# Brick-built space rover toy

**Who and why**
- For children of eight and up who collect brick sets. They build a small rover, push it along and pose it.
- Coupled nose to tail with other vehicles of the set, it becomes a limb of a large robot.

**Targets**
- 60,000 a year.
- Ready to play, panels spread: within 90 mm long, 70 mm wide and 75 mm high.
- Under 25 g, since its neighbours must carry it.
- Clears a 1 mm mat edge. A hand may press down with 20 N, all on two wheels.
- Two folding solar panels, a dish on a folding mast, a second tilting dish and two antennas. An antenna bears 1 N sideways at its tip.
- Nose coupling swings at least 150 degrees and finds the same angles by feel, in steps of 20 degrees or finer.
- Tail coupling swings at least 150 degrees, leans 20 degrees to each side, and twists.
- Each coupling holds a 30 g vehicle with its centre of mass 50 mm away.
- Twists of 150 N mm at the nose, 20 N mm at the mast's fold and 30 N mm at each panel break nothing.
- No joint needs over 50 N to join or part.
- EN 71-1.

**Must fit**
- The 8 mm brick system: plates 3.2 mm, bricks 9.6 mm, bars 3.18 mm.
- Next vehicle at the nose: a round hole of 4.85 mm, counterbored 6.2 by 0.8 mm.
- Next vehicle at the tail: a cross axle 4.78 mm across.
- Both sides near the nose take the system's 4.8 mm pins.

**Cost and maker**
- EUR 2.00 ex works, bagged, with tooling spread over five years.
- A toy-brick moulder with single-shot presses: one colour and one resin a piece.
- No assembly line. The buyer builds it by hand, without tools or glue.

# The design

**What the joints must carry, and when they must give**

A 30 g neighbour at 50 mm puts 0.030 × 9.81 × 50 = 15 N mm on a coupling. If the rover stands out level as a limb with another vehicle beyond it, the arm grows to about 114 mm. That makes 34 N mm, plus 8 N mm for a 25 g rover. I therefore aim for just over 40 N mm at both swing joints.

A child's twist of 150 N mm is another matter. A small sprung joint that held it would strain its springs too far at every move. I let each joint slip at or below the stated twist, so that the slip protects the pieces until the joint meets a stop.

**Six studs between two couplings**

The chassis is 2 by 6 studs, 47.8 mm long. With both couplings the rover measures 79 mm. Eight studs would make it 95 mm, over the limit. Four studs would bring the wheel centres to 16 mm, with only 4.8 mm between 11.2 mm wheels, and a panel could not fold down there. Six studs give a 32 mm wheelbase and 20.8 mm between the wheels, enough for a panel 15.8 mm wide.

From below, the layers are a long plate, two wheel plates with a filler, a brick layer and a deck: 19.2 mm in all. Studs resist shear well and tension badly, so plates below and above tie the tail's brick to the rest. The nose brick is tied from below only.

**A nose that finds its angle**

A plain friction joint would hold a pose, but two legs could not be set alike by feel. A steel detent spring would be a loose part for the buyer to fit. Instead, the nose brick carries a ring of 24 notches, 15 degrees apart, and a disc carries two sprung arms that ride over them.

The teeth are 0.3 mm high and the arms are sprung 0.05 mm at rest, so an arm lifts 0.35 mm. Over 6 mm of length and 1.5 mm of root thickness, the strain is 3 × 1.5 × 0.35 / (2 × 6²) = 2.2%. ABS yields near 2%, so the disc is acetal. I estimate that the joint holds about 100 N mm.

The disc turns on a loose split pivot, so all the hold comes from the notches. Its second pin, 4.8 mm across, enters the next vehicle. Four small ridges, 4.92 mm across, resist twist there.

**A tail that moves every way**

Swing, lean and twist could come from three hinges in a row, at the price of more pieces and moulds. One 10.2 mm ball in a two-jawed connector does all three with two pieces. The jaws press 0.05 mm a side and open at a 9.85 mm throat.

The ball's neck sets the strength. A 50 N pull, 8.5 mm from the brick, bends it with 425 N mm. A round 4.4 mm neck would see 51 MPa at its root, too much for ABS. The neck therefore deepens to 6.6 mm at the brick's face, where a sideways pull gives 425 / 12.5 = 34 MPa. ABS yields near 40 MPa, but the corner at that face is still sharp in the model and needs a round.

The connector's stem has a cross hole for the neighbour's axle, with two ribs that press on it.

**Wheels on split pins**

A through axle would be another piece and would cross the studs' room. Each wheel plate has a pin on both sides instead, and the wheel snaps over its lip. With 10 N at the tread's outer edge, 6.4 mm from the pin's shoulder, the 3.2 mm root sees 64 / 3.2 = 20 MPa. The slot that lets the lip spring stops short of the root, which stays solid.

**One bar and clip for mast, dishes and panels**

Five joints must hold a light pose and slip when forced. A pinned hinge would need a separate source of friction. The system's 3.18 mm bar in a 3.08 mm C-shaped seat brings its own, and comes apart by hand. It serves the mast's foot and head, the rear dish and both panels.

The mast bar is 25.6 mm long. It puts the dish's lower rim at 50.6 mm, 10 mm above the antennas' tips, so the dish turns freely over them. The top is at 66.4 mm. The panels reach 31.3 mm to each side.

The antennas are 1.6 mm rods, pivoted in slotted domes that turn on single studs. At 1 N, the rod sees 12.1 / 0.40 = 30 MPa where it leaves the dome. A ball of 2.6 mm ends it, for EN 71-1.

**35 pieces from 21 moulds**

At 60,000 a year, injection moulding in hardened steel suits every piece. It also gives the fit: a 4.88 mm stud in a 4.84 mm seat. ABS grips well and shrinks little and evenly.

The EUR 2.00 aim decides several shapes. One clip tile serves three places, one dish serves both ends, and one 2 by 2 plate serves four. The clear pieces are transparent ABS, so that a clear and an opaque dish can share a mould. Where a bar, pin or ball sticks out of a plate or brick, I step the parting up to its middle. This spares the wheel, hinge and rail plates and the ball brick any side slides.

Plates, bricks and tiles have walls of 1.48 mm and roofs of 1.1 mm, which also keeps the mass down. Their outsides have 0.6 degrees of draft. Their faces that grip studs have none over their 2.1 mm of height, which covers a 1.7 mm stud.

There are no bought parts, cables or motors.

**Building it, and taking it apart**

The buyer starts with the long plate, then adds the wheel plates and filler, the coupling bricks, the middle stack with its panel hinges, the deck and its fittings. Antennas, mast and dishes are paired in the hand and then pressed on. The connector, disc and panels follow. Wheels go on last, so that nothing is pressed home on their pins. Everything pulls apart again.

**Check against the brief**

- Size: met, at 79 by 63 by 66 mm.
- Mass: about 19 g by estimate; to be weighed.
- Mat edge: met, with 1.6 mm under the chassis.
- 20 N on two wheels: met in the pins, at 20 MPa against a yield of about 40; the walls that carry them are to be tested.
- Antenna: met in the rod, at 30 MPa against the same yield; the dome is to be tested.
- Panels, mast, dishes and antennas: met. The mast folds level only once the nose pin, the antennas and its dish are moved aside.
- Nose: met, with 224 degrees in steps of 15.
- Tail: met, with 197 degrees of swing, 28 to each side and free twist. The rover must be lifted to swing either coupling, or a panel, right down.
- Holding a neighbour: to be tested. I estimate 50 to 85 N mm at the tail.
- Forced twists: to be tested. The nose should slip near 100 N mm, the mast near 20 and a panel near 30. Against their stops they can't slip, so the full twists must be tried there too.
- Joining force: to be tested, at an estimated 24 N for the deck plate. If it gripped all its studs, it would need 12 N × 8 studs = 96 N pressed on flat. Pressed down at one end, the stiff plate pivots on its far row and would still need 24 × (8 + 16 + 24) / 24 = 48 N, too near the limit for an estimate. Its two middle rows therefore stand 0.05 mm clear of their studs, and it holds the grey plate and the ball brick by two studs each. That leaves 12 × 4 = 48 N flat, but 24 × 24 / 24 = 24 N at one end. The building leaflet shows it, like the four-stud pieces, going on and coming off one end at a time; both forces are to be measured. The stiffest snap is the tail, at an estimated 39 N; to be tested.
- EN 71-1, and the fit of studs, bars, pins and axle: to be tested.
- Price: not costed. The 21 moulds, spread over 300,000 rovers, must be added up with moulding and bagging before release. The shared shapes, stepped partings and lack of bought parts serve it.

These weak spots stay open:

- The gripping faces need moulds held to 0.01 mm. At ordinary scatter, small catches would range from loose to stuck. The moulder has yet to confirm that accuracy.
- The nose pin resists only an estimated 25 to 30 N mm of twist. It carries one neighbour, but a two-vehicle limb held on its side would turn on it. Its ridges must be made to hold over 42 N mm.
- No deck plate bridges the seam behind the nose brick. That end lifts off as one block, but an upward pull there meets only stud grip. If a neighbour doesn't come off the nose pin first, a deck plate must bridge the seam. The split also costs a 2 by 4 plate mould.
- The corners of the dome's slot are strained past yield when the antenna is snapped in, which a child may do again and again. The lever's catch must be lowered or the corners made rounder, until the strain stays below yield.

design.py (build123d, millimetres) builds the pieces and their assembly, and ends with product, the parts list, where each made piece names the folder of its shop programs. Its other words: bodies: what moves as one, the first standing still; joins: how the copies of a body hold; joints: a tree, each at 0 in the pose drawn; stops: copies that meet at the end of a range; plucks: bent aside at the tip; rolls: how it runs on the floor; order: each copy with the way it comes from, and how far; show: about six seconds of the product at work; along: threaded on before the wire is fixed; yearly: how many are made in a year; spec: the ratings, loads, sizes and flows of such a product; turn: leaves its place by turning; drives: what moves each axis. Part 1 of 2:

FILE: design.py
"""Brick-built space rover: 35 injection mouldings that hold together by studs, clips and snaps.

The nose with its click joint is at -x, the tail with its ball socket at +x. The rover is pushed along,
and every joint is posed by hand and kept by friction or a detent: it has no motor, cable or board.
"""
import math

from build123d import *


# Standard faces of the 8 mm brick system: stud, tube, post, bar, pin, pin hole, cross hole and ball
PITCH = 8.0
SIDE_PLAY = 0.1
PLATE_H = 3.2
BRICK_H = 9.6
STUD_D = 4.88
STUD_H = 1.7
STUD_BORE_D = 3.15  # of a hollow stud: 3.2 nominal, and grips the bar
WALL = 1.48
ROOF = 1.1
GRIP = 0.02  # how far a stud, pin or rod presses into a stiff seat, a side; brick moulds hold these faces to 0.01
SPRING_GRIP = 0.05  # how far a clip, a pawl or a jaw of the ball socket is sprung at rest, a side
STUD_PLAY = 0.05  # round the studs that the deck plate doesn't grip, a side
SOCKET_D = STUD_D - 2 * GRIP
SOCKET_H = PLATE_H - ROOF
TUBE_D = 6.8
BRICK_TUBE_D = 7.3
TUBE_WAIST = PITCH * math.sqrt(2) - SOCKET_D  # across the shallow flutes in which four studs bear on it
TUBE_FLUTE_R = 4.0
TUBE_BORE_D = 4.85  # grips one stud
POST_D = PITCH - SOCKET_D
POST_BORE_D = 1.3
BAR_D = 3.18
BAR_SEAT_D = BAR_D - 2 * SPRING_GRIP
PIN_D = 4.8
PIN_L = 7.9
PIN_BORE_D = 3.2  # takes the bar
PIN_HOLE_D = 4.85
PIN_HOLE_Z = 5.8
COUNTERBORE_D = 6.2
COUNTERBORE_H = 0.8
CROSS_SPAN = 4.8
CROSS_ARM = 1.85
CROSS_AXLE_SPAN = 4.78
BALL_D = 10.2

# Moulding
DRAFT = 0.6
CORE_DRAFT = 1.0
EDGE_R = 0.15
CORNER_R = 0.6  # between the walls of a hollow
ROOF_R = 0.35  # between them and its roof
LEAD_IN = 0.3
BEAD_RAMPS = (25, 40)  # degrees, on the way in and on the way out
BEAD_LAND = 0.15
BEAD_FADE = 0.1  # how far under its shank a bead runs out beside the slot
LAND_ANGLE = 20  # of a land that grips in a bore
END_PLAY = 0.1
TILE_GROOVE = 0.3
ROOT = WALL / 2  # how far a pin, neck or knuckle is rooted in the wall that carries it

# Wheel and its split pin
WHEEL_D = 11.2
WHEEL_W = 6.3
WHEEL_FACE_Y = 15.0
WHEEL_BED_D = 10.0
WHEEL_FLANGE_W = 0.95  # 0.7 is too thin to fill
WHEEL_RIB = (2.1, 4.3)  # from the outer face
CAP_T = 1.15
CAP_GROOVE_D = (8.3, 9.5)
CAP_GROOVE_H = 0.2
CAP_DIMPLE = (3.0, 0.12)  # across, deep
WHEEL_WINDOW_W = 4.2
WHEEL_WINDOW_ANGLE = 45  # from the notches
WHEEL_NOTCH = (2.2, 1.2)  # wide, deep
WHEEL_POCKET_D = (5.3, 8.0)
WHEEL_POCKET_H = 3.1
WHEEL_BORE_D = 3.4
AXLE_Z = 0.8  # above the wheel plate's underside
AXLE_D = 3.2
AXLE_LIP_D = 3.65
AXLE_COLLAR_D = 4.6
AXLE_ROOT_R = 0.4
AXLE_SLOT = (1.1, 3.4)  # wide, long: the root stays solid

# Click brick
CLICK_REACH = 15.8  # from the brick's middle to the joint
CROSS_TUBE_D = 7.0  # round the pin hole
LIP_GAP = 1.8  # between the two pin holes, for the pins' lips
HALF_BALL_R = 6.3
HALF_BALL_BOSS_D = 7.4
LIP_ROOM_D = 5.5  # for the pivot's lip
PIVOT_PLAY = 0.1  # on the diameter
NECK_D = 11.2
NECK_FLATS = 10.2
BROW_OUT = 1.4
BROW_Z = 9.2
SCOOP_DEPTH = 1.0
SCOOP_WALL = 2.1
SCOOP_END_Y = 0.5
SCOOP_RUN_OUT_W = 1.8  # behind the crown, where no slide reaches, the scoop runs out downward
SCOOP_STEP = (3.8, 2.0, 0.35)  # wide, high, deep
CLICKS = 24
CROWN_R = 3.2  # to where the flanks of a notch would meet
CROWN_H = 3.1
NOTCH_FLANK = 58  # degrees from the tangent
CROWN_TIP_R = CROWN_R * math.cos(math.radians(NOTCH_FLANK)) / math.cos(math.radians(NOTCH_FLANK + 180 / CLICKS))
TOOTH_ROUNDS = (0.18, 0.3)  # floor, crest

# Click disc
DISC_R = 6.9
DISC_T = 4.0
HALF_BALL_Y = DISC_T / 2 + END_PLAY
RECESS_Y = HALF_BALL_Y - CROWN_H - END_PLAY
HUB_D = 5.4
HUB_Y = 5.5
HUB_BLEND = 0.55
HUB_DIMPLE = (3.2, 0.3)  # across, deep
HUB_RIB_T = 1.0
HUB_RIB_TOP_Y = 3.3
WINDOW_R = (3.3, 5.65)  # one long pawl fills each window
WINDOW_ANGLES = (-70, 22)
PAWL_R = 3.8
PAWL_T = (1.5, 1.3, 1.1)  # at its root, middle and tip
PAWL_ROOT_ROUNDS = (0.25, 0.15)  # how far the slots inside and outside it are rounded past their ends
PAWL_SLOT_ANGLE = -77  # the slot inside it runs on past its root, as far as the rib
PAWL_TIP_ANGLE = 15
PAWL_SET_BACK = 0.4
PAWL_RUN_OUT_R = 2.0  # from the set-back up to the face
NOSE_ANGLE = 180 / CLICKS
NOSE_R = 0.18
NOSE_FLANKS = (47, 70)  # degrees from the tangent; shallower toward the root, where a tooth draws the pawl in
NOSE_LEAD = (0.7, 0.9)  # the ramp on its far end: deep, long
VENT = (2.0, 0.9)  # long, wide
VENT_R = 5.3
VENT_ANGLE = 38
STAGE_D = 7.6
STAGE_W = 4.6
STAGE_Z = (6.7, 7.9)
WING_D = 8.6
WING_SLOT = (0.7, 4.3)  # wide, height of its end
FLUTE_D = 0.5
FLUTE_Z = 5.6
FLUTE_STEP = 16  # degrees
PIN_COLLAR = (6.0, 0.8)  # across, high
PIN_TOP = STAGE_Z[1] + PIN_L
PIN_LIP_D = 5.05
PIN_LIP_H = 0.85
PIN_SLOT = (0.9, 3.5)  # wide, long
PIN_RIDGE = (0.6, 0.06, 2.6)  # diameter of its round at the collar; proud at its upper end; long
PIVOT_LIP_D = 5.15
PIVOT_SLOT_L = 4.6

# Ball brick and socket connector
BALL_REACH = 16.4  # from the brick's middle to the ball's
BALL_NECK_D = 4.4
BALL_ROOT_H = 7.0
BALL_RIB_T = 1.0
BALL_CORE_D = 3.2  # well inside the seats of the jaws
BALL_WEB = 1.6
CONNECTOR_T = 7.5
CONNECTOR_HOLES = (8.2, 16.3)  # the cross holes, above the ball's centre
JAW_TIP = (4.0, 3.7, 1.4)  # wide; below the ball's centre: its end, its corners
JAW_TIP_Y = 6.0
JAW_KNEE_Z = 4.0
JAW_EDGE_R = 0.3
JAW_POCKET = (4.8, 5.0, 5.7)  # wide, top, floor
JAW_EYE_D = 4.5
JAW_SLOT_Z = 3.4
JAW_RELIEF = (0.25, 0.6)  # the hollow over the seats: smaller than the ball, higher than it
THROAT_D = 9.85
AXLE_RIB = (1.0, 0.04, 3.0)  # in a cross hole: wide, pressing on the axle, long
SOCKET_MOUTH_D = 7.5
STEM_W = 7.3
STEM_FLANGE_T = 1.1
STEM_CORE_D = 6.6
STEM_WEB_T = 3.4
STEM_WAIST_Z = 11.4
STEM_SLIT = (4.8, 1.0)  # long, wide
STEM_RECESS = (5.4, 0.4)  # across, deep; 5.8 leaves too thin a rim

# Clips, hinge plate and panel
CLIP_W = 3.0
CLIP_D = 6.2
CLIP_FOOT_W = 4.8
CLIP_BLEND_R = 1.0
CLIP_Z = PLATE_H + 2.7
CLIP_TIP = 1.7
CLIP_THROAT = (2.88, 1.45)  # wide, and how far from the bar's axis: far out, where the jaws open easily
CLIP_WRAP = 12  # degrees that the seat reaches past the bar's middle
HINGE_BAR_Y = 8.0
HINGE_BAR_Z = 2.4
KNUCKLE_D = 4.4
KNUCKLE_X = (2.0, 4.4)
PANEL_T = 1.3
PANEL_Y = (3.7, 19.3)  # from the bar
PANEL_CLIP_D = 5.4
PANEL_CLIP_SHIFT = 0.65  # of its outside toward the leaf, which thickens the roots of its jaws
PANEL_CLIP_W = 3.4
PANEL_CLIP_THROAT = (2.96, 0.7)

# Deck fittings
RAIL_Y = 10.3
RAIL_Z = 0.8
RAIL_WEB = (6.2, 1.6)  # long, thick
GRILLE_BAR = 1.4
GRILLE_DEPTH = 1.4
FRAME_BAR_X = (BAR_D - PITCH) / 2 + SIDE_PLAY
FRAME_BAR_Z = 11.5
FRAME_CHEEK_T = 1.4
FRAME_EDGE_R = 0.25

# Mast and dishes
HOLDER_D = 5.8
HOLDER_FLATS = 4.8
HOLDER_H = 11.7
HOLDER_FORK_Z = 4.2
HOLDER_EYE_D = 5.2
HOLDER_CHEEK_Y = (2.4, 3.0)  # at its edge, at its crown
HOLDER_BORE_D = 3.22
HOLDER_BORE_Z = 6.0
HOLDER_GRIP = 0.02
HOLDER_GRIP_L = 5.2  # the lands run from the bottom of the bore almost to its mouth
HOLDER_VENT = (1.2, 6.7)  # across, height
HOLDER_NICK = 0.5
MAST_L = 25.6
HEAD_DROP = 3.0  # from the mast's top to the middle of the head
DISH_D = 15.8
DISH_H = 3.0
DISH_RIM_H = 1.0
DISH_LAND = 0.5
DISH_T = 1.15
DISH_SAG = (0.15, 0.3)  # inside, outside
DISH_CROWN_D = 5.6
DISH_HUB_D = (6.6, 6.7)  # at its mouth, at its root; 6.4 leaves too thin a wall

# Levers
DOME_D = 6.7  # 6.4 leaves too thin a wall round the stud
DOME_H = 6.0
DOME_SLOT_W = 1.7
DOME_SLOT_Z = 3.4
DOME_SLOT_R = 0.6
DOME_BORE_D = 4.9
DOME_SOCKET_H = 2.9
DOME_GRIP = 0.015  # light, so that the lever can turn the dome
LEVER_PIVOT_Z = 4.2
LEVER_PIP = (1.3, 0.3)  # across, high
LEVER_CATCH = 0.04  # all that the stiff cheeks can spring beyond their grip, a side
LEVER_RAMP = 10  # degrees
LEVER_FOOT_D = 3.0
LEVER_D = 1.6
LEVER_L = 13.8
LEVER_BALL_D = 2.6

# Places in the rover
SIDES = (-1, 1)
BASE_Z = WHEEL_D / 2 - AXLE_Z - PLATE_H
BRICK_Z = BASE_Z + 2 * PLATE_H
DECK_Z = BRICK_Z + BRICK_H + PLATE_H
END_X = 2 * PITCH
ROW_X = [(row - 2.5) * PITCH for row in range(6)]
REAR_DISH_TILT = 51
CONNECTOR_TILT = 13

# Centres of the joints
WHEEL_AT = [(x, side * WHEEL_FACE_Y, WHEEL_D / 2) for x in (-END_X, END_X) for side in SIDES]
CLICK_AT = (-END_X - CLICK_REACH, 0, BRICK_Z + PIN_HOLE_Z)
BALL_AT = (END_X + BALL_REACH, 0, BRICK_Z + PIN_HOLE_Z)
SWIVEL_AT = (ROW_X[0], 0, DECK_Z + PLATE_H)
MAST_AT = (ROW_X[0], 0, SWIVEL_AT[2] + CLIP_Z)
HEAD_AT = (ROW_X[0], 0, MAST_AT[2] + HOLDER_BORE_Z + MAST_L - HEAD_DROP)
REAR_DISH_AT = (ROW_X[5] + FRAME_BAR_X, 0, DECK_Z + FRAME_BAR_Z)
PANEL_AT = [(0, side * (PITCH / 2 + HINGE_BAR_Y), BRICK_Z + PLATE_H + HINGE_BAR_Z) for side in SIDES]
DOME_AT = [(ROW_X[1], side * PITCH / 2, DECK_Z) for side in SIDES]
LEVER_AT = [(x, y, z + LEVER_PIVOT_Z) for x, y, z in DOME_AT]

ON_BASE = (Align.CENTER, Align.CENTER, Align.MIN)
FROM_TOP = (Align.CENTER, Align.CENTER, Align.MAX)
ABOVE = (Align.CENTER, Align.MIN)
BELOW = (Align.CENTER, Align.MAX)


def span(studs):
    return studs * PITCH - 2 * SIDE_PLAY


SIDE = span(2) / 2


def lean(height, draft=DRAFT):
    return height * math.tan(math.radians(draft))


def polar(radius, angle):
    return radius * math.cos(math.radians(angle)), radius * math.sin(math.radians(angle))


def tangent_point(radius, x, y):
    """Where a line from (x, y) touches a circle about the origin, on its counter-clockwise side."""
    return polar(radius, math.degrees(math.atan2(y, x) + math.acos(radius / math.hypot(x, y))))


def section_at(y):
    """A sketch plane across y, with x to the right and z up. It extrudes toward -y."""
    return Plane.XZ.offset(-y)


def sector(radii, angles):
    """A piece of a ring."""
    with BuildSketch() as ring:
        with BuildLine():
            arcs = [CenterArc((0, 0), radius, angles[0], angles[1] - angles[0]) for radius in radii]
            for end in (0, 1):
                Line(arcs[0] @ end, arcs[1] @ end)
        make_face()
    return ring.sketch


def cross_hole():
    """The brick system's hole for a cross axle."""
    with BuildSketch() as cross:
        Rectangle(2 * CROSS_SPAN, CROSS_ARM)
        Rectangle(CROSS_ARM, 2 * CROSS_SPAN)
        Circle(CROSS_SPAN / 2, mode=Mode.INTERSECT)
        fillet(cross.vertices().sort_by_distance((0, 0))[:4], LEAD_IN)
    return cross.sketch


def clip_mouth(throat_w, throat_y):
    """The seat of a C clip for the brick system's bar. Toward +y it narrows to a throat, and then flares."""
    jaw = [polar(BAR_SEAT_D / 2, CLIP_WRAP), (throat_w / 2, throat_y), (throat_w / 2 + EDGE_R, CLIP_TIP)]
    with BuildSketch() as mouth:
        Circle(BAR_SEAT_D / 2)
        Polygon(*jaw, *[(-x, y) for x, y in jaw[::-1]], align=None)
        with Locations((0, CLIP_TIP)):
            Rectangle(2 * CLIP_D, CLIP_D, align=ABOVE)
    return mouth.sketch


def gripping_bore(bore_d, rod_d, grip):
    """A bore that clears its rod but for two narrow lands, so that its wall springs oval and a hand can push the rod in"""
    with BuildSketch() as bore:
        Circle(bore_d / 2)
        with PolarLocations(0, 2):
            add(sector((rod_d / 2 - grip, bore_d), (-LAND_ANGLE / 2, LAND_ANGLE / 2)), mode=Mode.SUBTRACT)
    return bore.sketch


def split_pin(shank_d, length, lip_d, lip_h, slot):
    """A pin that ends at z = 0, split across x. Each prong has a bead with a ramp on both sides, so that it snaps in and pulls out again."""
    ramp_in, ramp_out = (math.tan(math.radians(angle)) for angle in BEAD_RAMPS)
    shank, proud = shank_d / 2, (lip_d - shank_d) / 2
    bead, shift = shank - BEAD_FADE, proud + BEAD_FADE
    crest = proud / ramp_out - lip_h
    lead = -crest - BEAD_LAND
    with BuildPart() as pin:
        with BuildSketch(Plane.XZ):
            Polygon((0, -length), (shank, -length), (shank, -lead), (shank - lead * ramp_in, 0), (0, 0), align=None)
        revolve(axis=Axis.Z)
        for way in SIDES:
            with BuildSketch(Plane((way * shift, 0, 0), x_dir=(0, 1, 0), z_dir=(1, 0, 0))):
                Polygon((0, crest - shift / ramp_out), (bead - shift, crest - shift / ramp_out), (bead, crest), (bead, -lead),
                        (bead - lead * ramp_in, 0), (0, 0), align=None)
            revolve(axis=Axis((way * shift, 0, 0), (0, 0, 1)))
        with BuildSketch(Plane.XZ):
            SlotOverall(2 * slot[1], slot[0], rotation=90)
        extrude(amount=lip_d, both=True, mode=Mode.SUBTRACT)
    return pin.part


def stud():
    with BuildPart() as knob:
        Cylinder(STUD_D / 2, STUD_H, align=ON_BASE)
        fillet(knob.edges().sort_by(Axis.Z)[-1], LEAD_IN)
    return knob.part


def bar_socket(depth):
    """The bore of a hollow stud whose top is at z = 0."""
    with BuildPart() as bore:
        Cylinder(STUD_BORE_D / 2, depth, align=FROM_TOP)
        Cone(STUD_BORE_D / 2, STUD_BORE_D / 2 + EDGE_R / 2, EDGE_R, align=FROM_TOP)
    return bore.part


def bar(length):
    """The brick system's bar, along z about its middle."""
    with BuildPart() as rod:
        Cylinder(BAR_D / 2, length)
        fillet(rod.edges().filter_by(GeomType.CIRCLE), EDGE_R)
    return rod.part


def block(along, across, height=PLATE_H, studs=True, groove=False):
    """The outside of a plate, brick or tile. The groove lets a fingernail under a tile."""
    foot = TILE_GROOVE if groove else 0
    with BuildPart() as body:
        with BuildSketch(Plane.XY.offset(foot)):
            Rectangle(span(along), span(across))
        extrude(amount=height - foot, taper=DRAFT)
        fillet(body.edges() - body.edges().group_by(Axis.Z)[0], EDGE_R)
        if groove:
            Box(span(along) - 2 * foot, span(across) - 2 * foot, foot, align=ON_BASE)
        if studs:
            with Locations((0, 0, height)), GridLocations(PITCH, PITCH, along, across):
                add(stud())
    return body.part


def stud_room(along, across, height=PLATE_H, post=True):
    """The hollow under a piece. Its walls, tubes and posts grip without draft as high as a stud reaches"""
    rise = height - PLATE_H
    tube_r = (BRICK_TUBE_D if rise else TUBE_D) / 2
    with BuildSketch() as plan:
        RectangleRounded(span(along) - 2 * WALL, span(across) - 2 * WALL, CORNER_R)
    with BuildSketch() as tube:
        Circle(tube_r)
        with PolarLocations(TUBE_WAIST / 2 + TUBE_FLUTE_R, 4, 45):
            Circle(TUBE_FLUTE_R, mode=Mode.SUBTRACT)
        fillet(tube.vertices().filter_by(lambda corner: abs(corner.Y) > GRIP), CORNER_R)
        Circle(TUBE_BORE_D / 2, mode=Mode.SUBTRACT)
    with BuildPart() as room:
        extrude(plan.sketch, amount=SOCKET_H)
        if rise:
            extrude(Plane.XY.offset(SOCKET_H) * plan.sketch, amount=rise, taper=CORE_DRAFT)
        if min(along, across) > 1:
            with BuildSketch(), GridLocations(PITCH, PITCH, along - 1, across - 1):
                add(tube.sketch)
            extrude(amount=SOCKET_H, mode=Mode.SUBTRACT)
            if rise:
                with Locations((0, 0, SOCKET_H)), GridLocations(PITCH, PITCH, along - 1, across - 1):
                    Cone(tube_r, tube_r + lean(rise), rise, align=ON_BASE, mode=Mode.SUBTRACT)
                    Cone(TUBE_BORE_D / 2, TUBE_BORE_D / 2 - lean(rise), rise, align=ON_BASE)
        elif max(along, across) > 1 and post:
            Cylinder(POST_D / 2, SOCKET_H, align=ON_BASE, mode=Mode.SUBTRACT)
            Cylinder(POST_BORE_D / 2, SOCKET_H, align=ON_BASE)
        fillet(room.faces().filter_by(Plane.XY).group_by(Axis.Z)[-1].edges(), ROOF_R)
    return room.part


def studded_plate(along, across):
    with BuildPart() as plate:
        add(block(along, across))
        add(stud_room(along, across), mode=Mode.SUBTRACT)
    return plate.part


def make_plate_2x6():
    return studded_plate(6, 2)


def make_plate_2x4():
    """Only its end rows grip. The two middle rows clear their studs, so that a hand can press it on and pull it off."""
    with BuildPart() as plate:
        add(studded_plate(4, 2))
        with BuildSketch(), GridLocations(PITCH, PITCH, 2, 2):  # flats face the walls and tubes
            RegularPolygon(STUD_D / 2 + STUD_PLAY, 8, major_radius=False, rotation=180 / 8)
        extrude(amount=STUD_H + GRIP, mode=Mode.SUBTRACT)
    return plate.part


def make_plate_2x2():
    return studded_plate(2, 2)


def wheel_pin():
    """A pin along +y, solid at its filleted root and split at its end, whose lip snaps into the wheel's window"""
    shoulder = WHEEL_FACE_Y - WHEEL_W - END_PLAY
    tip = WHEEL_FACE_Y - CAP_T - END_PLAY
    with BuildPart() as pin:
        with Locations(Plane((0, tip, AXLE_Z), x_dir=(1, 0, 0), z_dir=(0, 1, 0))):
            add(split_pin(AXLE_D, tip - SIDE, AXLE_LIP_D, WHEEL_RIB[0] - CAP_T - END_PLAY, AXLE_SLOT))
        with BuildSketch(section_at(shoulder)), Locations((0, AXLE_Z)):
            Circle(AXLE_COLLAR_D / 2)
        extrude(amount=shoulder - SIDE + ROOT)
        fillet(pin.edges().filter_by_position(Axis.Y, shoulder - GRIP, shoulder + GRIP).sort_by(SortBy.RADIUS)[0], AXLE_ROOT_R)
        Box(PITCH, 2 * SIDE + SIDE_PLAY, PITCH, align=FROM_TOP, mode=Mode.SUBTRACT)  # clears the plate below
    return pin.part


def make_wheel_plate():
    """A 2 x 2 plate with a wheel pin on each side."""
    with BuildPart() as plate:
        add(make_plate_2x2())
        with PolarLocations(0, 2):
            add(wheel_pin())
    return plate.part


def make_wheel():
    """Its axis is z, with the hub cap at z = 0 and the open side above."""
    rim, bed, bore = WHEEL_D / 2, WHEEL_BED_D / 2, WHEEL_BORE_D / 2
    rib_from, rib_to = WHEEL_RIB
    groove_in, groove_out = (d / 2 for d in CAP_GROOVE_D)
    pocket_in, pocket_out = (d / 2 for d in WHEEL_POCKET_D)
    dimple, dimple_h = CAP_DIMPLE[0] / 2, CAP_DIMPLE[1]
    slope, floor = lean(WHEEL_POCKET_H, CORE_DRAFT), WHEEL_W - WHEEL_POCKET_H
    with BuildPart() as wheel:
        with BuildSketch(Plane.XZ) as profile:
            Polygon((0, 0), (rim, 0), (rim, WHEEL_FLANGE_W), (bed, CAP_T), (bed, rib_from), (rim, rib_from + EDGE_R), (rim, rib_to),
                    (bed, rib_to + EDGE_R), (bed - lean(WHEEL_W - rib_to), WHEEL_W), (0, WHEEL_W), align=None)
            fillet(profile.vertices().group_by(Axis.X)[-1], EDGE_R)
            Polygon((groove_in, 0), (groove_out, 0), (groove_out - EDGE_R, CAP_GROOVE_H), (groove_in + EDGE_R, CAP_GROOVE_H), align=None, mode=Mode.SUBTRACT)
            Polygon((0, 0), (dimple, 0), (dimple - EDGE_R, dimple_h), (0, dimple_h), align=None, mode=Mode.SUBTRACT)
            Polygon((pocket_in + slope, floor), (pocket_out - slope, floor), (pocket_out, WHEEL_W), (pocket_in, WHEEL_W), align=None, mode=Mode.SUBTRACT)
            Polygon((0, rib_from), (bore, rib_from), (bore, WHEEL_W - LEAD_IN), (bore + LEAD_IN, WHEEL_W), (0, WHEEL_W), align=None, mode=Mode.SUBTRACT)
        revolve(axis=Axis.Z)
        with Locations((0, 0, CAP_T)):  # the window behind the cap takes the pin's lip
            Box(2 * WHEEL_D, WHEEL_WINDOW_W, rib_from - CAP_T, align=ON_BASE, mode=Mode.SUBTRACT)
        with Locations((0, 0, WHEEL_W)), PolarLocations(bed, 2, -WHEEL_WINDOW_ANGLE):
            Box(2 * WALL, *WHEEL_NOTCH, align=FROM_TOP, mode=Mode.SUBTRACT)
    return wheel.part


def crown_outline():
    """Steep, round-topped teeth with no land between them, so that a pawl's nose always runs down into a notch"""
    half = 180 / CLICKS
    with BuildSketch() as crown:
        Polygon(*[polar((CROWN_R, CROWN_TIP_R)[k % 2], NOSE_ANGLE + k * half) for k in range(2 * CLICKS)], align=None)
        fillet(crown.vertices().sort_by_distance((0, 0))[:CLICKS], TOOTH_ROUNDS[0])
        fillet(crown.vertices().sort_by_distance((0, 0))[-CLICKS:], TOOTH_ROUNDS[1])
    return crown.sketch


def crown():
    """The click joint's ring of teeth, along z, with a lead-in on its end"""
    with BuildPart() as ring:
        Cylinder(PAWL_R, CROWN_H, align=ON_BASE)
        chamfer(ring.edges().filter_by(GeomType.CIRCLE).sort_by(Axis.Z)[-1], LEAD_IN)
        extrude(crown_outline(), amount=CROWN_H, mode=Mode.INTERSECT)
    return ring.part


def neck_outline():
    with BuildSketch() as outline:
        with Locations((0, PIN_HOLE_Z)):
            Circle(NECK_D / 2)
            Rectangle(NECK_D, NECK_FLATS, mode=Mode.INTERSECT)
    return outline.sketch


def half_ball(face):
    """The fixed half of the click joint: a neck from the brick's face, a dome with a boss, and the notched crown."""
    with BuildPart() as half:
        with Locations((-CLICK_REACH, 0, PIN_HOLE_Z)):
            Sphere(HALF_BALL_R, rotation=(90, 0, 0))
        extrude(face * neck_outline(), amount=-CLICK_REACH - face.origin.X)
        split(bisect_by=section_at(HALF_BALL_Y), keep=Keep.BOTTOM)
        with BuildSketch(section_at(SIDE)):
            with Locations((-CLICK_REACH, PIN_HOLE_Z)):
                Circle(HALF_BALL_BOSS_D / 2)
        extrude(amount=SIDE - HALF_BALL_Y - ROOT, taper=-CORE_DRAFT)
        with Locations(Location((-CLICK_REACH, HALF_BALL_Y, PIN_HOLE_Z), (90, 0, 0))):
            add(crown())
    return half.part


def scoop():
    """The dished relief in the click brick's nose, and the step under it."""
    radius = ((NECK_D / 2) ** 2 + SCOOP_DEPTH**2) / (2 * SCOOP_DEPTH)
    step_w, step_h, step_depth = SCOOP_STEP
    to_near_side = (Align.CENTER, Align.MAX, Align.MIN)
    with BuildPart() as relief:
        with Locations((-SIDE - radius + SCOOP_DEPTH, 0, PIN_HOLE_Z)):
            Sphere(radius, rotation=(0, 0, 90))
        with Locations((-SIDE, SCOOP_END_Y, step_h)):
            Box(PITCH, PITCH, BROW_Z - step_h, align=to_near_side, mode=Mode.INTERSECT)
        with Locations((-SIDE, SCOOP_END_Y, 0)):
            Box(2 * step_depth, step_w, step_h, align=to_near_side)
        with BuildSketch(Plane.XY.offset(PIN_HOLE_Z)), Locations((-SIDE, SCOOP_END_Y)):
            Rectangle(2 * (SCOOP_DEPTH + GRIP), SCOOP_RUN_OUT_W, align=BELOW)
        extrude(amount=-PIN_HOLE_Z, taper=-DRAFT)
    return relief.part


def lip_gap():
    """The gap between the click brick's two pin holes, in which a pin's lip springs out"""
    with BuildPart() as gap:
        with BuildSketch():
            Rectangle(CROSS_TUBE_D + WALL, LIP_GAP)
        extrude(amount=BRICK_H - ROOF, taper=DRAFT)
    return gap.part


def make_click_brick():
    """A 2 x 2 brick with a pin hole in each side, and on its nose the half ball that carries the click disc."""
    face = Plane.YZ.offset(lean(BRICK_H) - SIDE)
    tube = CROSS_TUBE_D / 2
    web = tube + lean(BRICK_H - PIN_HOLE_Z, CORE_DRAFT)
    with BuildPart() as room:
        add(stud_room(2, 2, BRICK_H))
        with BuildSketch(Plane.XZ):  # the pin hole's tube hangs from the roof
            with Locations((0, PIN_HOLE_Z)):
                Circle(tube)
            Polygon((-tube, PIN_HOLE_Z), (tube, PIN_HOLE_Z), (web, BRICK_H), (-web, BRICK_H), align=None)
        extrude(amount=SIDE, both=True, mode=Mode.SUBTRACT)
        with Locations(Location((-SIDE, 0, SOCKET_H + LEAD_IN), (0, CORE_DRAFT, 0))):  # the wall is thicker behind the scoop
            Box(2 * SCOOP_WALL, 2 * SIDE, BRICK_H, align=ON_BASE, mode=Mode.SUBTRACT)
            Box(2 * SCOOP_WALL, PITCH / 2, PITCH, mode=Mode.SUBTRACT)
    with BuildPart() as brick:
        add(block(2, 2, BRICK_H))
        add(scoop(), mode=Mode.SUBTRACT)
        with BuildSketch(face) as brow:  # over the scoop
            add(neck_outline())
            with Locations((0, BROW_Z)):
                Rectangle(NECK_D, NECK_D, align=ABOVE, mode=Mode.INTERSECT)
            fillet(brow.vertices().group_by(Axis.Y)[0], LEAD_IN)
        extrude(amount=-BROW_OUT)
        add(half_ball(face))
        with Locations((-SIDE - SIDE_PLAY / 2, 0, BRICK_H)):  # room for the deck plate
            Box(ROOT, NECK_D, PLATE_H, align=(Align.MIN, Align.CENTER, Align.MIN), mode=Mode.SUBTRACT)
        add([room.part, lip_gap()], mode=Mode.SUBTRACT)
        with Locations(*[Plane((0, way * SIDE, PIN_HOLE_Z), z_dir=(0, way, 0)) for way in SIDES]):
            CounterBoreHole(PIN_HOLE_D / 2, COUNTERBORE_D / 2, COUNTERBORE_H, depth=SIDE)
        with Locations(Plane((-CLICK_REACH, SIDE, PIN_HOLE_Z), z_dir=(0, 1, 0))):  # the disc's pivot turns freely in it
            CounterBoreHole((PIN_D + PIVOT_PLAY) / 2, LIP_ROOM_D / 2, COUNTERBORE_H, depth=span(2))
    return brick.part


def disc_hub():
    """The hub on the click disc's near face, with a rib above and below it."""
    length, face = HUB_Y - DISC_T / 2, -DISC_T / 2
    foot, dimple, dimple_h = HUB_D / 2 + lean(length), HUB_DIMPLE[0] / 2, HUB_DIMPLE[1]
    with BuildPart() as hub:
        with BuildSketch(Plane.YZ):
            Circle(DISC_R)
            Rectangle(2 * HUB_RIB_TOP_Y, STAGE_Z[0] + EDGE_R, align=ABOVE)
        extrude(amount=HUB_RIB_T, both=True)
        with BuildSketch(section_at(-DISC_T / 2)):
            Rectangle(HUB_RIB_T + 2 * lean(length), 2 * PIN_TOP)
        extrude(amount=length, taper=DRAFT, mode=Mode.INTERSECT)
        Box(HUB_D, 2 * HUB_Y, HUB_D - WALL, mode=Mode.SUBTRACT)
        with BuildSketch() as profile:
            with BuildLine():
                Polyline((foot + HUB_BLEND, face), (0, face), (0, dimple_h - HUB_Y), (dimple, dimple_h - HUB_Y), (dimple + EDGE_R, -HUB_Y),
                         (HUB_D / 2, -HUB_Y), (foot, face - 2 * HUB_BLEND))
                SagittaArc((foot, face - 2 * HUB_BLEND), (foot + HUB_BLEND, face), EDGE_R / 2)
            make_face()
            fillet(profile.vertices().group_by(Axis.Y)[0], EDGE_R)
        revolve(axis=Axis.Y)
    return hub.part


def coupling_pin():
    """The stage on the click disc's rim, its collar, and the ridged pin that enters the next module."""
    floor, top = STAGE_Z
    collar_d, collar_h = PIN_COLLAR
    ridge_d, ridge_out, ridge_l = PIN_RIDGE
    swell = (ridge_d - GRIP) / 2 + ridge_out
    with BuildPart() as pin:
        with BuildSketch(Plane.XZ):
            with Locations((0, floor)):
                Rectangle(STAGE_W, top - floor, align=ABOVE)
        extrude(amount=STAGE_D / 2, both=True, taper=DRAFT)
        Cylinder(STAGE_D / 2, PIN_TOP, align=ON_BASE, mode=Mode.INTERSECT)
        with BuildSketch(Plane.XY.offset(top - EDGE_R)):
            Circle(collar_d / 2)
            Rectangle(STAGE_W + WING_SLOT[0], STAGE_D, mode=Mode.INTERSECT)
        extrude(amount=collar_h + EDGE_R)
        with Locations((0, 0, PIN_TOP)):
            add(split_pin(PIN_D, PIN_L, PIN_LIP_D, PIN_LIP_H, PIN_SLOT))
        with Locations((0, 0, top + collar_h)), PolarLocations((PIN_D - ridge_d) / 2 + GRIP / 2, 4, 45):
            Cone(ridge_d / 2, swell, ridge_l, align=ON_BASE)
            with Locations((0, 0, ridge_l)):
                Cone(swell, ridge_d / 3, LEAD_IN, align=ON_BASE)
        with BuildSketch(Plane.XZ), Locations((0, PIN_TOP)):  # the far slot runs down to the collar, so that the ridges spring
            SlotOverall(2 * (PIN_L - collar_h - END_PLAY), PIN_SLOT[0], rotation=90)
        extrude(amount=-PIN_D, mode=Mode.SUBTRACT)
    return pin.part


def pawl_window():
    """The window on the click disc's +x side, round a tapered pawl that springs from its lower end. The slot inside the pawl ends round."""
    (root, top), tip = WINDOW_ANGLES, PAWL_TIP_ANGLE
    with BuildSketch() as window:
        with BuildLine():
            inner, outer = (CenterArc((0, 0), radius, start, top - start) for radius, start in zip(WINDOW_R, (PAWL_SLOT_ANGLE, root)))
            inside = CenterArc((0, 0), PAWL_R, PAWL_SLOT_ANGLE, tip - PAWL_SLOT_ANGLE)
            outside = ThreePointArc(*[polar(PAWL_R + t, angle) for t, angle in zip(PAWL_T, (root, (root + tip) / 2, tip))])
            Line(inner @ 1, outer @ 1)
            Line(inside @ 1, outside @ 1)
            SagittaArc(inside @ 0, inner @ 0, PAWL_ROOT_ROUNDS[0])
            SagittaArc(outer @ 0, outside @ 0, PAWL_ROOT_ROUNDS[1])
        make_face()
    return window.sketch


def pawl_relief():
    """The room over the +x pawl, which lies below the disc's near face. It runs out in a wide round, so that the pawl's root has no notch."""
    with BuildPart() as relief:
        with BuildSketch(section_at(PAWL_SET_BACK - DISC_T / 2)):
            add(sector(WINDOW_R, (PAWL_SLOT_ANGLE, WINDOW_ANGLES[1])))
        extrude(amount=DISC_T)
        fillet(relief.faces().sort_by(Axis.Y)[-1].edges().sort_by(Axis.Z)[0], PAWL_RUN_OUT_R)
    return relief.part


def pawl_nose():
    """The nose of the +x pawl, moulded a little further in than a notch lets it sit. Its far end is ramped, so that the crown lifts it as the disc goes on"""
    half, crest_r, (deep, long) = 180 / CLICKS, TOOTH_ROUNDS[1], NOSE_LEAD
    crest = Vector(polar(CROWN_TIP_R - crest_r / math.cos(math.radians(NOTCH_FLANK + half)), -half))
    lower, upper = (Vector(polar(1, way * (90 - angle))) for way, angle in zip(SIDES, NOSE_FLANKS))
    on_crest = Axis(crest + Vector(polar(crest_r + NOSE_R, NOSE_FLANKS[0])), lower)
    on_flank = Axis(Vector(CROWN_R, 0) + Vector(polar(NOSE_R, -NOTCH_FLANK)), Vector(polar(1, 90 - NOTCH_FLANK)))
    centre = on_crest.intersect(on_flank) - Vector(SPRING_GRIP, 0)
    ends = [centre - Vector(polar(NOSE_R, -way * angle)) for way, angle in zip(SIDES, NOSE_FLANKS)]
    with BuildSketch() as outline:
        with BuildLine():
            Polyline(ends[0], ends[0] + lower * PAWL_T[2], ends[1] + upper * PAWL_T[2], ends[1])
            RadiusArc(*ends, NOSE_R)
        make_face()
    with BuildPart() as nose:
        with BuildSketch(section_at(DISC_T / 2)):
            add(outline.sketch, rotation=NOSE_ANGLE)
        extrude(amount=DISC_T / 2 - RECESS_Y - LEAD_IN)
        with Locations(Location((0, DISC_T / 2, 0), (90, 0, 0))):
            Cone(PAWL_R + END_PLAY, PAWL_R - deep, long, align=ON_BASE, mode=Mode.SUBTRACT)
    return nose.part


def make_click_disc():
    """It turns freely about y on a split pivot. Two pawls in its windows press on the crown, and spring outward to click over it."""
    far, top = DISC_T / 2, STAGE_Z[1]
    slot_w, slot_z = WING_SLOT
    nose, relief = pawl_nose(), pawl_relief()
    with BuildPart() as disc:
        with BuildSketch() as profile:
            Circle(DISC_R)
            Rectangle(PIN_TOP, DISC_T, align=(Align.MAX, Align.CENTER), mode=Mode.INTERSECT)
            fillet(profile.vertices().sort_by(Axis.X)[:2], EDGE_R)
        revolve(axis=Axis.Y)
        with BuildSketch(Plane.XY.offset(slot_z)):  # two fluted wings, which click in the next module's socket
            Circle(WING_D / 2)
            Rectangle(2 * WING_D, DISC_T, mode=Mode.INTERSECT)
        extrude(amount=top - slot_z)
        for middle in (0, 180):
            with Locations((0, 0, top)), PolarLocations(WING_D / 2, 3, middle - FLUTE_STEP, 2 * FLUTE_STEP, endpoint=True):
                Cylinder(FLUTE_D / 2, top - FLUTE_Z, align=FROM_TOP, mode=Mode.SUBTRACT)
        with BuildSketch(Plane.XZ):  # slots, vents and windows
            with Locations(((STAGE_W + slot_w) / 2, top)):
                SlotOverall(2 * (top - slot_z), slot_w, rotation=90)
            with PolarLocations(VENT_R, 1, VENT_ANGLE):
                SlotOverall(*VENT, rotation=90)
            add(pawl_window())
            mirror(about=Plane.YZ)
        extrude(amount=DISC_T, both=True, mode=Mode.SUBTRACT)
        add(relief, mode=Mode.SUBTRACT)
        mirror(relief, about=Plane.YZ, mode=Mode.SUBTRACT)
        with BuildSketch(section_at(far)):  # room for the crown
            Circle(PAWL_R)
            Circle(PIN_D / 2, mode=Mode.SUBTRACT)
        extrude(amount=far - RECESS_Y, mode=Mode.SUBTRACT)
        add(nose)
        mirror(nose, about=Plane.YZ)
        add(disc_hub())
        add(coupling_pin())
        with Locations((0, 0, PIN_TOP)):
            Hole(PIN_BORE_D / 2, PIN_TOP - STAGE_Z[0])
        with Locations(Plane((0, SIDE, 0), x_dir=(1, 0, 0), z_dir=(0, 1, 0))):  # the pivot
            add(split_pin(PIN_D, SIDE, PIVOT_LIP_D, COUNTERBORE_H, (PIN_SLOT[0], PIVOT_SLOT_L)))
        with BuildSketch(section_at(SIDE)):
            Circle(PIN_BORE_D / 2)
        extrude(amount=SIDE + HUB_Y - HUB_DIMPLE[1] - WALL, taper=DRAFT, mode=Mode.SUBTRACT)
    return disc.part


def make_ball_brick():
    """A 2 x 2 brick with the brick system's ball on its tail."""
    rib_x = (BRICK_TUBE_D + TUBE_BORE_D) / 4
    with BuildPart() as brick:
        add(block(2, 2, BRICK_H))
        for x, height in ((SIDE - ROOT, BALL_ROOT_H), (BALL_REACH - BALL_D / 2 + ROOT, BALL_NECK_D)):  # the neck deepens toward the brick
            with BuildSketch(Plane.YZ.offset(x)), Locations((0, PIN_HOLE_Z)):
                Ellipse(BALL_NECK_D / 2, height / 2)
        loft(ruled=True)
        with Locations((BALL_REACH, 0, PIN_HOLE_Z)):
            Sphere(BALL_D / 2)
        for way in SIDES:  # the ball is cored from above and below
            with BuildSketch(Plane((BALL_REACH, 0, PIN_HOLE_Z + way * BALL_D / 2), z_dir=(0, 0, -way))):
                Circle(BALL_CORE_D / 2)
            extrude(amount=(BALL_D - BALL_WEB) / 2, taper=CORE_DRAFT, mode=Mode.SUBTRACT)
        rims = brick.edges().filter_by_position(Axis.X, BALL_REACH - BALL_CORE_D, BALL_REACH + BALL_CORE_D).filter_by(Plane.XY).group_by(Axis.Z)
        fillet(rims[0] + rims[-1], LEAD_IN)
        add(stud_room(2, 2, BRICK_H), mode=Mode.SUBTRACT)
        with BuildSketch(Plane.XY.offset(SOCKET_H)):  # a rib carries the neck's moment on to the tube and the roof
            with Locations((rib_x, 0)):
                Rectangle(SIDE - ROOT - rib_x, BALL_RIB_T, align=(Align.MIN, Align.CENTER))
        extrude(amount=BRICK_H - SOCKET_H - ROOF / 2, taper=-DRAFT)
    return brick.part


def socket_room():
    """The ball's seats, the throat that it snaps through, and the open sides for its neck. Each seat wraps the ball on both sides of its equator."""
    smaller, higher = JAW_RELIEF
    with BuildPart() as room:
        Sphere(BALL_D / 2 - SPRING_GRIP)
        with Locations((0, 0, higher)):
            Sphere(BALL_D / 2 - smaller)
        Cylinder(THROAT_D / 2, BALL_D, align=FROM_TOP)
        with BuildSketch(Plane.YZ):
            Circle(SOCKET_MOUTH_D / 2)
            Rectangle(SOCKET_MOUTH_D, BALL_D, align=BELOW)
        extrude(amount=CONNECTOR_T, both=True)
    return room.part


def axle_ribs():
    """Two ramped ribs in a cross hole along z. They press on the tips of the axle's x arms, and the hole's slit gives"""
    width, grip, length = AXLE_RIB
    crest, foot = CROSS_AXLE_SPAN / 2 - grip, CROSS_SPAN / 2 + EDGE_R
    with BuildPart() as ribs:
        with BuildSketch(Plane.XZ):
            Polygon((crest, -length / 6), (foot, -length / 2), (foot, length / 2), (crest, length / 6), align=None)
            mirror(about=Plane.YZ)
        extrude(amount=width / 2, both=True)
    return ribs.part


def socket_jaw():
    """The near half of the connector's body: round above, tapering to the jaw's tip, with a pocket in its cheek."""
    half, low = CONNECTOR_T / 2, CONNECTOR_HOLES[0]
    tip_w, tip_z, corner_z = JAW_TIP
    pocket_w, pocket_z, pocket_y = JAW_POCKET
    with BuildPart() as jaw:
        with BuildSketch(Plane.XZ):
            Polygon((-tip_w / 2, -tip_z), (tip_w / 2, -tip_z), (half, -corner_z), (half, low), (-half, low), (-half, -corner_z), align=None)
            with Locations((0, low)):
                Circle(half)
        extrude(amount=SIDE, taper=DRAFT)
        with BuildSketch(Plane.YZ):
            Polygon((-SIDE, JAW_KNEE_Z), (-PITCH, JAW_KNEE_Z), (-PITCH, -tip_z), (-JAW_TIP_Y, -tip_z), align=None)
        extrude(amount=CONNECTOR_T, both=True, mode=Mode.SUBTRACT)
        fillet(jaw.faces().sort_by(Axis.Y)[:2].edges(), JAW_EDGE_R)
        with BuildSketch(section_at(-SIDE)):
            Circle(pocket_w / 2)
            Rectangle(pocket_w, pocket_z, align=ABOVE)
        extrude(amount=pocket_y - SIDE, mode=Mode.SUBTRACT)
    return jaw.part


def socket_stem():
    """Two round-topped flanges, and between them a tube on a web. Its faces share the jaws' draft."""
    half, (low, high) = CONNECTOR_T / 2, CONNECTOR_HOLES
    edge = half - lean(SIDE)
    with BuildPart() as waist:
        with BuildSketch(Plane.XZ):
            with Locations((0, STEM_WAIST_Z)):
                Rectangle(CONNECTOR_T - 2 * STEM_FLANGE_T, 2 * PITCH, align=ABOVE)
        extrude(amount=STEM_W, both=True, taper=-DRAFT)
        with BuildSketch(Plane.YZ):
            with Locations((0, high)):
                Circle(STEM_CORE_D / 2)
                Rectangle(STEM_WEB_T, PITCH, align=BELOW)
        extrude(amount=half, both=True, mode=Mode.SUBTRACT)
    with BuildPart() as stem:
        with BuildSketch(Plane.YZ):
            with Locations((0, high)):
                Circle(STEM_W / 2)
                Rectangle(STEM_W, high - low, align=BELOW)
        extrude(amount=half, both=True)
        with BuildSketch(Plane.XY):
            Polygon((half, 0), (edge, SIDE), (-edge, SIDE), (-half, 0), (-edge, -SIDE), (edge, -SIDE), align=None)
        extrude(amount=high + STEM_W, mode=Mode.INTERSECT)
        add(waist.part, mode=Mode.SUBTRACT)
    return stem.part


def make_socket_connector():
    """Two jaws round the ball at its origin, a cross hole through their root, and a stem with a second cross hole."""
    half, (low, high) = CONNECTOR_T / 2, CONNECTOR_HOLES
    with BuildPart() as connector:
        add(socket_jaw())
        mirror(about=Plane.XZ)
        add(socket_stem())
        with BuildSketch(Plane.XZ):
            with Locations((0, low)):
                add(cross_hole())
                Rectangle(CROSS_ARM, low - JAW_SLOT_Z, align=BELOW)
            with Locations((0, JAW_SLOT_Z)):  # the window over the jaws lengthens their spring
                RectangleRounded(JAW_POCKET[0] - LEAD_IN, JAW_POCKET[1] - JAW_SLOT_Z - END_PLAY, LEAD_IN, align=ABOVE)
        extrude(amount=SIDE, both=True, taper=-DRAFT, mode=Mode.SUBTRACT)
        with BuildSketch(Plane.XZ):
            Circle(JAW_EYE_D / 2)
            with Locations((0, high)):
                Rectangle(*STEM_SLIT)
        extrude(amount=SIDE, both=True, mode=Mode.SUBTRACT)
        with BuildSketch(Plane.YZ):
            with Locations((0, high)):
                add(cross_hole())
        extrude(amount=half, both=True, mode=Mode.SUBTRACT)
        with Locations(*[Plane((way * half, 0, high), z_dir=(way, 0, 0)) for way in SIDES]):
            Hole(STEM_RECESS[0] / 2, STEM_RECESS[1])
        with Locations(Plane((0, 0, low), x_dir=(1, 0, 0), z_dir=(0, 1, 0)), Plane((0, 0, high), x_dir=(0, 0, 1), z_dir=(1, 0, 0))):
            add(axle_ribs())
        add(socket_room(), mode=Mode.SUBTRACT)
    return connector.part


def make_hinge_plate():
    """A 1 x 2 plate with a bar along its -y side, on two knuckles; the panel's clips take the bar's free ends."""
    inner, outer = KNUCKLE_X
    with BuildPart() as plate:
        add(studded_plate(2, 1))
        with BuildSketch(Plane.YZ.offset(inner), Plane.YZ.offset(-outer)):
            with Locations((-HINGE_BAR_Y, HINGE_BAR_Z)):
                Circle(KNUCKLE_D / 2)
            with Locations((-HINGE_BAR_Y, 0)):
                Rectangle(HINGE_BAR_Y - span(1) / 2 + ROOT, PLATE_H, align=Align.MIN)
        extrude(amount=outer - inner)
        with Locations(Location((0, -HINGE_BAR_Y, HINGE_BAR_Z), (0, 90, 0))):
            add(bar(span(2)))
    return plate.part


def make_solar_panel():
    """A flat leaf toward -y, with two C clips about the x axis."""
    root, tip = PANEL_Y
    y, z = tangent_point(PANEL_CLIP_D / 2, root - PANEL_CLIP_SHIFT, PANEL_T / 2)
    y += PANEL_CLIP_SHIFT
    with BuildPart() as panel:
        with Locations((0, -root, 0)):
            Box(span(2), tip - root, PANEL_T, align=(Align.CENTER, Align.MAX, Align.CENTER))
        fillet(panel.edges().group_by(Axis.Y)[0], EDGE_R)
        with BuildSketch(Plane.YZ.offset(-SIDE), Plane.YZ.offset(SIDE - PANEL_CLIP_W)):
            with Locations((-PANEL_CLIP_SHIFT, 0)):
                Circle(PANEL_CLIP_D / 2)
            Polygon((-y, z), (-root, PANEL_T / 2), (-root, -PANEL_T / 2), (-y, -z), align=None)
            add(clip_mouth(*PANEL_CLIP_THROAT), rotation=-90, mode=Mode.SUBTRACT)
        extrude(amount=PANEL_CLIP_W)
    return panel.part


def make_rail_plate():
    """A 1 x 2 plate across the deck, with a bar on each end that runs forward along the deck's edge."""
    web_l, web_t = RAIL_WEB
    with BuildPart() as plate:
        add(studded_plate(1, 2))
        with GridLocations(0, RAIL_Y + SIDE - ROOT, 1, 2):
            Box(web_l, RAIL_Y - SIDE + ROOT, web_t, align=ON_BASE)
        with Locations(*[Location((-PITCH / 2, way * RAIL_Y, RAIL_Z), (0, 90, 0)) for way in SIDES]):
            add(bar(span(2)))
    return plate.part


def make_grille_tile():
    """A 1 x 2 tile with three bars, and two slots through its roof."""
    slot = (span(1) - 3 * GRILLE_BAR) / 2
    with BuildPart() as tile:
        add(block(1, 2, studs=False, groove=True))
        add(stud_room(1, 2, post=False), mode=Mode.SUBTRACT)
        with Locations((0, 0, PLATE_H)), GridLocations(slot + GRILLE_BAR, 0, 2, 1):
            Box(slot, 2 * PITCH, GRILLE_DEPTH, align=FROM_TOP, mode=Mode.SUBTRACT)
    return tile.part


def make_handle_frame():
    """A 1 x 2 tile with two sloping cheeks that carry a bar over its front edge. Its draft runs both ways from the bar."""
    end, radius = span(1) / 2, BAR_D / 2
    x, z = tangent_point(radius, end - FRAME_BAR_X, PLATE_H - FRAME_BAR_Z)
    flank = [(-end, SIDE - lean(radius)), (FRAME_BAR_X, SIDE), (end, SIDE - lean(end - FRAME_BAR_X))]
    with BuildPart() as frame:
        with BuildSketch(Plane.XZ):
            Polygon((-end, 0), (end, 0), (end, PLATE_H), (FRAME_BAR_X + x, FRAME_BAR_Z + z), (-end, FRAME_BAR_Z), align=None)
            with Locations((FRAME_BAR_X, FRAME_BAR_Z)):
                Circle(radius)
        extrude(amount=SIDE, both=True)
        with BuildSketch(Plane.XY):
            Polygon(*[(u, -v) for u, v in flank], *flank[::-1], align=None)
        extrude(amount=2 * FRAME_BAR_Z, mode=Mode.INTERSECT)
        cheeks = frame.faces().sort_by(Axis.Y)
        rim = (cheeks[:2] + cheeks[-2:]).edges().filter_by_position(Axis.Z, EDGE_R, 2 * FRAME_BAR_Z)
        fillet(rim - rim.filter_by_position(Axis.X, FRAME_BAR_X - GRIP, FRAME_BAR_X + GRIP), FRAME_EDGE_R)
        for way in SIDES:  # the window between the cheeks
            with BuildSketch(Plane((FRAME_BAR_X, 0, PLATE_H + FRAME_BAR_Z), x_dir=(0, 1, 0), z_dir=(way, 0, 0))):
                Rectangle(span(2) - 2 * FRAME_CHEEK_T, 2 * FRAME_BAR_Z)
            extrude(amount=PITCH, taper=-DRAFT, mode=Mode.SUBTRACT)
        with Locations((FRAME_BAR_X, 0, FRAME_BAR_Z)):
            Cylinder(radius, span(2) - FRAME_CHEEK_T, rotation=(90, 0, 0))
        add(stud_room(1, 2), mode=Mode.SUBTRACT)
    return frame.part


def make_jumper_plate():
    """A 1 x 2 plate with one stud in its middle, on which the mast swivels."""
    with BuildPart() as plate:
        add(block(1, 2, studs=False))
        with Locations((0, 0, PLATE_H)):
            add(stud())
        with Locations((0, 0, PLATE_H + STUD_H)):  # the hollow stud gives a little, so that the mast turns easily
            add(bar_socket(STUD_H), mode=Mode.SUBTRACT)
        add(stud_room(1, 2), mode=Mode.SUBTRACT)
    return plate.part

def make_clip_tile():
    """A 1 x 1 tile with a C clip on top, for a bar along y."""
    with BuildPart() as tile:
        add(block(1, 1, studs=False, groove=True))
        with BuildSketch(Plane.XZ) as clip:
            with Locations((0, CLIP_Z)):
                Circle(CLIP_D / 2)
                Rectangle(CLIP_FOOT_W, CLIP_Z - SOCKET_H, align=BELOW)
            fillet(clip.vertices().group_by(Axis.Y)[1], CLIP_BLEND_R)
            with Locations((0, CLIP_Z)):
                add(clip_mouth(*CLIP_THROAT), mode=Mode.SUBTRACT)
        extrude(amount=CLIP_W / 2, both=True)
        fillet(tile.edges(Select.NEW).filter_by(Axis.Y).filter_by_position(Axis.Z, PLATE_H - GRIP, PLATE_H + GRIP), LEAD_IN)
        add(stud_room(1, 1), mode=Mode.SUBTRACT)
    return tile.part


def holder_section(flat, edge, crown):
    """Two flats, and two arcs between them."""
    with BuildSketch() as outline:
        with BuildLine():
            for way in SIDES:
                ThreePointArc((way * flat, way * edge), (0, way * crown), (-way * flat, way * edge))
                Line((-way * flat, way * edge), (-way * flat, -way * edge))
        make_face()
    return outline.sketch


def make_bar_holder():
    """A sleeve for the mast, on a fork whose cross bar turns in a clip. The nicks clear the edge of the clip's tile."""
    eye, gap = HOLDER_EYE_D / 2, CLIP_W + 2 * END_PLAY
    sleeve = holder_section(HOLDER_FLATS / 2, math.sqrt(HOLDER_D**2 - HOLDER_FLATS**2) / 2, HOLDER_D / 2)
    cheeks = holder_section(eye + SIDE_PLAY, *HOLDER_CHEEK_Y)
    sections = ((-eye - SIDE_PLAY, cheeks), (0, cheeks), (HOLDER_FORK_Z, sleeve), (HOLDER_H, sleeve))
    with BuildPart() as holder:
        loft([Plane.XY.offset(z) * section for z, section in sections], ruled=True)
        with BuildSketch(Plane.XZ):
            Circle(eye)
            Rectangle(HOLDER_EYE_D, HOLDER_H, align=ABOVE)
            with Locations((0, HOLDER_FORK_Z)), GridLocations(HOLDER_FLATS + HOLDER_NICK, 0, 2, 1):
                RegularPolygon(1.5 * HOLDER_NICK, 4, mode=Mode.SUBTRACT)
        extrude(amount=HOLDER_D, both=True, mode=Mode.INTERSECT)
        with Locations((0, 0, HOLDER_FORK_Z)):
            Box(2 * HOLDER_D, gap, PITCH, align=FROM_TOP, mode=Mode.SUBTRACT)
        Cylinder(BAR_D / 2, gap + ROOT, rotation=(90, 0, 0))
        with BuildSketch(Plane.XY.offset(HOLDER_BORE_Z)):
            add(gripping_bore(HOLDER_BORE_D, BAR_D, HOLDER_GRIP))
        extrude(amount=HOLDER_H, mode=Mode.SUBTRACT)
        with Locations((0, 0, HOLDER_H)):
            CounterSinkHole(HOLDER_BORE_D / 2, HOLDER_BORE_D / 2 + EDGE_R, HOLDER_H - HOLDER_BORE_Z - HOLDER_GRIP_L, counter_sink_angle=60)
        with Locations(*[Plane((way * HOLDER_FLATS / 2, 0, HOLDER_VENT[1]), z_dir=(way, 0, 0)) for way in SIDES]):
            CounterSinkHole(HOLDER_VENT[0] / 2, HOLDER_VENT[0] / 2 + EDGE_R, HOLDER_FLATS / 2, counter_sink_angle=90)
    return holder.part


def make_mast_bar():
    with BuildPart() as mast:
        Cylinder(BAR_D / 2, MAST_L, align=ON_BASE)
        fillet(mast.edges().filter_by(GeomType.CIRCLE), LEAD_IN)
    return mast.part


def make_dish():
    """Its hollow stud stands on z = 0; the bowl opens downward round a stud socket."""
    rim, crown, socket = DISH_D / 2, DISH_CROWN_D / 2, SOCKET_D / 2
    mouth, root = (d / 2 for d in DISH_HUB_D)
    with BuildPart() as dish:
        with BuildSketch(Plane.XZ) as profile:
            with BuildLine():
                Polyline((crown, 0), (0, 0), (0, -DISH_T), (socket, -DISH_T), (socket, EDGE_R - DISH_H), (mouth, EDGE_R - DISH_H), (root, -DISH_T))
                SagittaArc((root, -DISH_T), (rim - DISH_LAND, -DISH_H), DISH_SAG[0])
                Polyline((rim - DISH_LAND, -DISH_H), (rim, -DISH_H), (rim, DISH_RIM_H - DISH_H))
                SagittaArc((crown, 0), (rim, DISH_RIM_H - DISH_H), DISH_SAG[1])
            make_face()
            fillet(profile.vertices().group_by(Axis.Y)[1], LEAD_IN)
            fillet(profile.vertices().group_by(Axis.X)[-1], EDGE_R)
        revolve(axis=Axis.Z)
        add(stud())
        with Locations((0, 0, STUD_H)):
            add(bar_socket(STUD_H + DISH_T), mode=Mode.SUBTRACT)
        Cone(STUD_BORE_D / 2 + EDGE_R, STUD_BORE_D / 2, DISH_T, align=FROM_TOP, mode=Mode.SUBTRACT)  # only the stud grips a bar
    return dish.part


def make_lever_base():
    """A slotted dome on one stud. A pip on each cheek is the lever's pivot, and the slot's floor its stop."""
    radius = DOME_D / 2
    shoulder = (radius - lean(DOME_H - radius), DOME_H - radius)
    pip_d, pip_h = LEVER_PIP
    socket = gripping_bore(DOME_BORE_D, STUD_D, DOME_GRIP)
    with BuildPart() as base:
        with BuildSketch(Plane.XZ) as profile:
            with BuildLine():
                Polyline((0, DOME_H), (0, 0), (radius, 0), shoulder)
                RadiusArc((0, DOME_H), shoulder, radius)
            make_face()
            fillet(profile.vertices().sort_by(Axis.X)[-1], EDGE_R)
        revolve(axis=Axis.Z)
        extrude(socket, amount=DOME_SOCKET_H, mode=Mode.SUBTRACT)
        with BuildSketch(Plane.YZ):
            with Locations((0, DOME_SLOT_Z)):
                RectangleRounded(DOME_SLOT_W, DOME_H, DOME_SLOT_R, align=ABOVE)
        extrude(amount=DOME_D, both=True, mode=Mode.SUBTRACT)
        with BuildSketch():  # the well for the lever's foot leaves two thin bridges, on which the cheeks spring
            add(socket)
            Rectangle(DOME_D, DOME_SLOT_W, mode=Mode.INTERSECT)
        extrude(amount=DOME_H, mode=Mode.SUBTRACT)
        with Locations(*[Plane((0, way * DOME_SLOT_W / 2, LEVER_PIVOT_Z), z_dir=(0, -way, 0)) for way in SIDES]):
            Cone(pip_d / 2, pip_d / 2 - pip_h, pip_h, align=ON_BASE)
    return base.part


def make_lever():
    """A ball-tipped rod on a round foot, which the dome's cheeks squeeze."""
    pip_d, pip_h = LEVER_PIP
    thick = DOME_SLOT_W + 2 * GRIP
    run, rise = polar(1, LEVER_RAMP)
    floor = thick / 2 - pip_h + LEVER_CATCH + lean(pip_d / 2 - pip_h + LEVER_CATCH, LEVER_RAMP)
    with BuildPart() as lever:
        Cylinder(LEVER_FOOT_D / 2, thick, rotation=(90, 0, 0))
        chamfer(lever.edges().filter_by(GeomType.CIRCLE), LEAD_IN)
        Cylinder(LEVER_D / 2, LEVER_L, align=ON_BASE)
        with Locations((0, 0, LEVER_L)):
            Sphere(LEVER_BALL_D / 2)
        with Locations(*[Plane((0, way * thick / 2, 0), z_dir=(0, -way, 0)) for way in SIDES]):
            Cone(pip_d / 2 + GRIP, pip_d / 2 - pip_h - GRIP, pip_h + 2 * GRIP, align=ON_BASE, mode=Mode.SUBTRACT)
        for way in SIDES:  # a sloping groove leads each pip in from the rim, over a low catch before its dimple
            with BuildSketch(Plane((0, way * floor, 0), x_dir=(-way, 0, 0), z_dir=(0, -way * rise, -run))):
                Trapezoid(pip_d + 2 * pip_h, 2 * pip_h, 45, rotation=180, align=BELOW)
            extrude(amount=LEVER_FOOT_D, mode=Mode.SUBTRACT)
    return lever.part
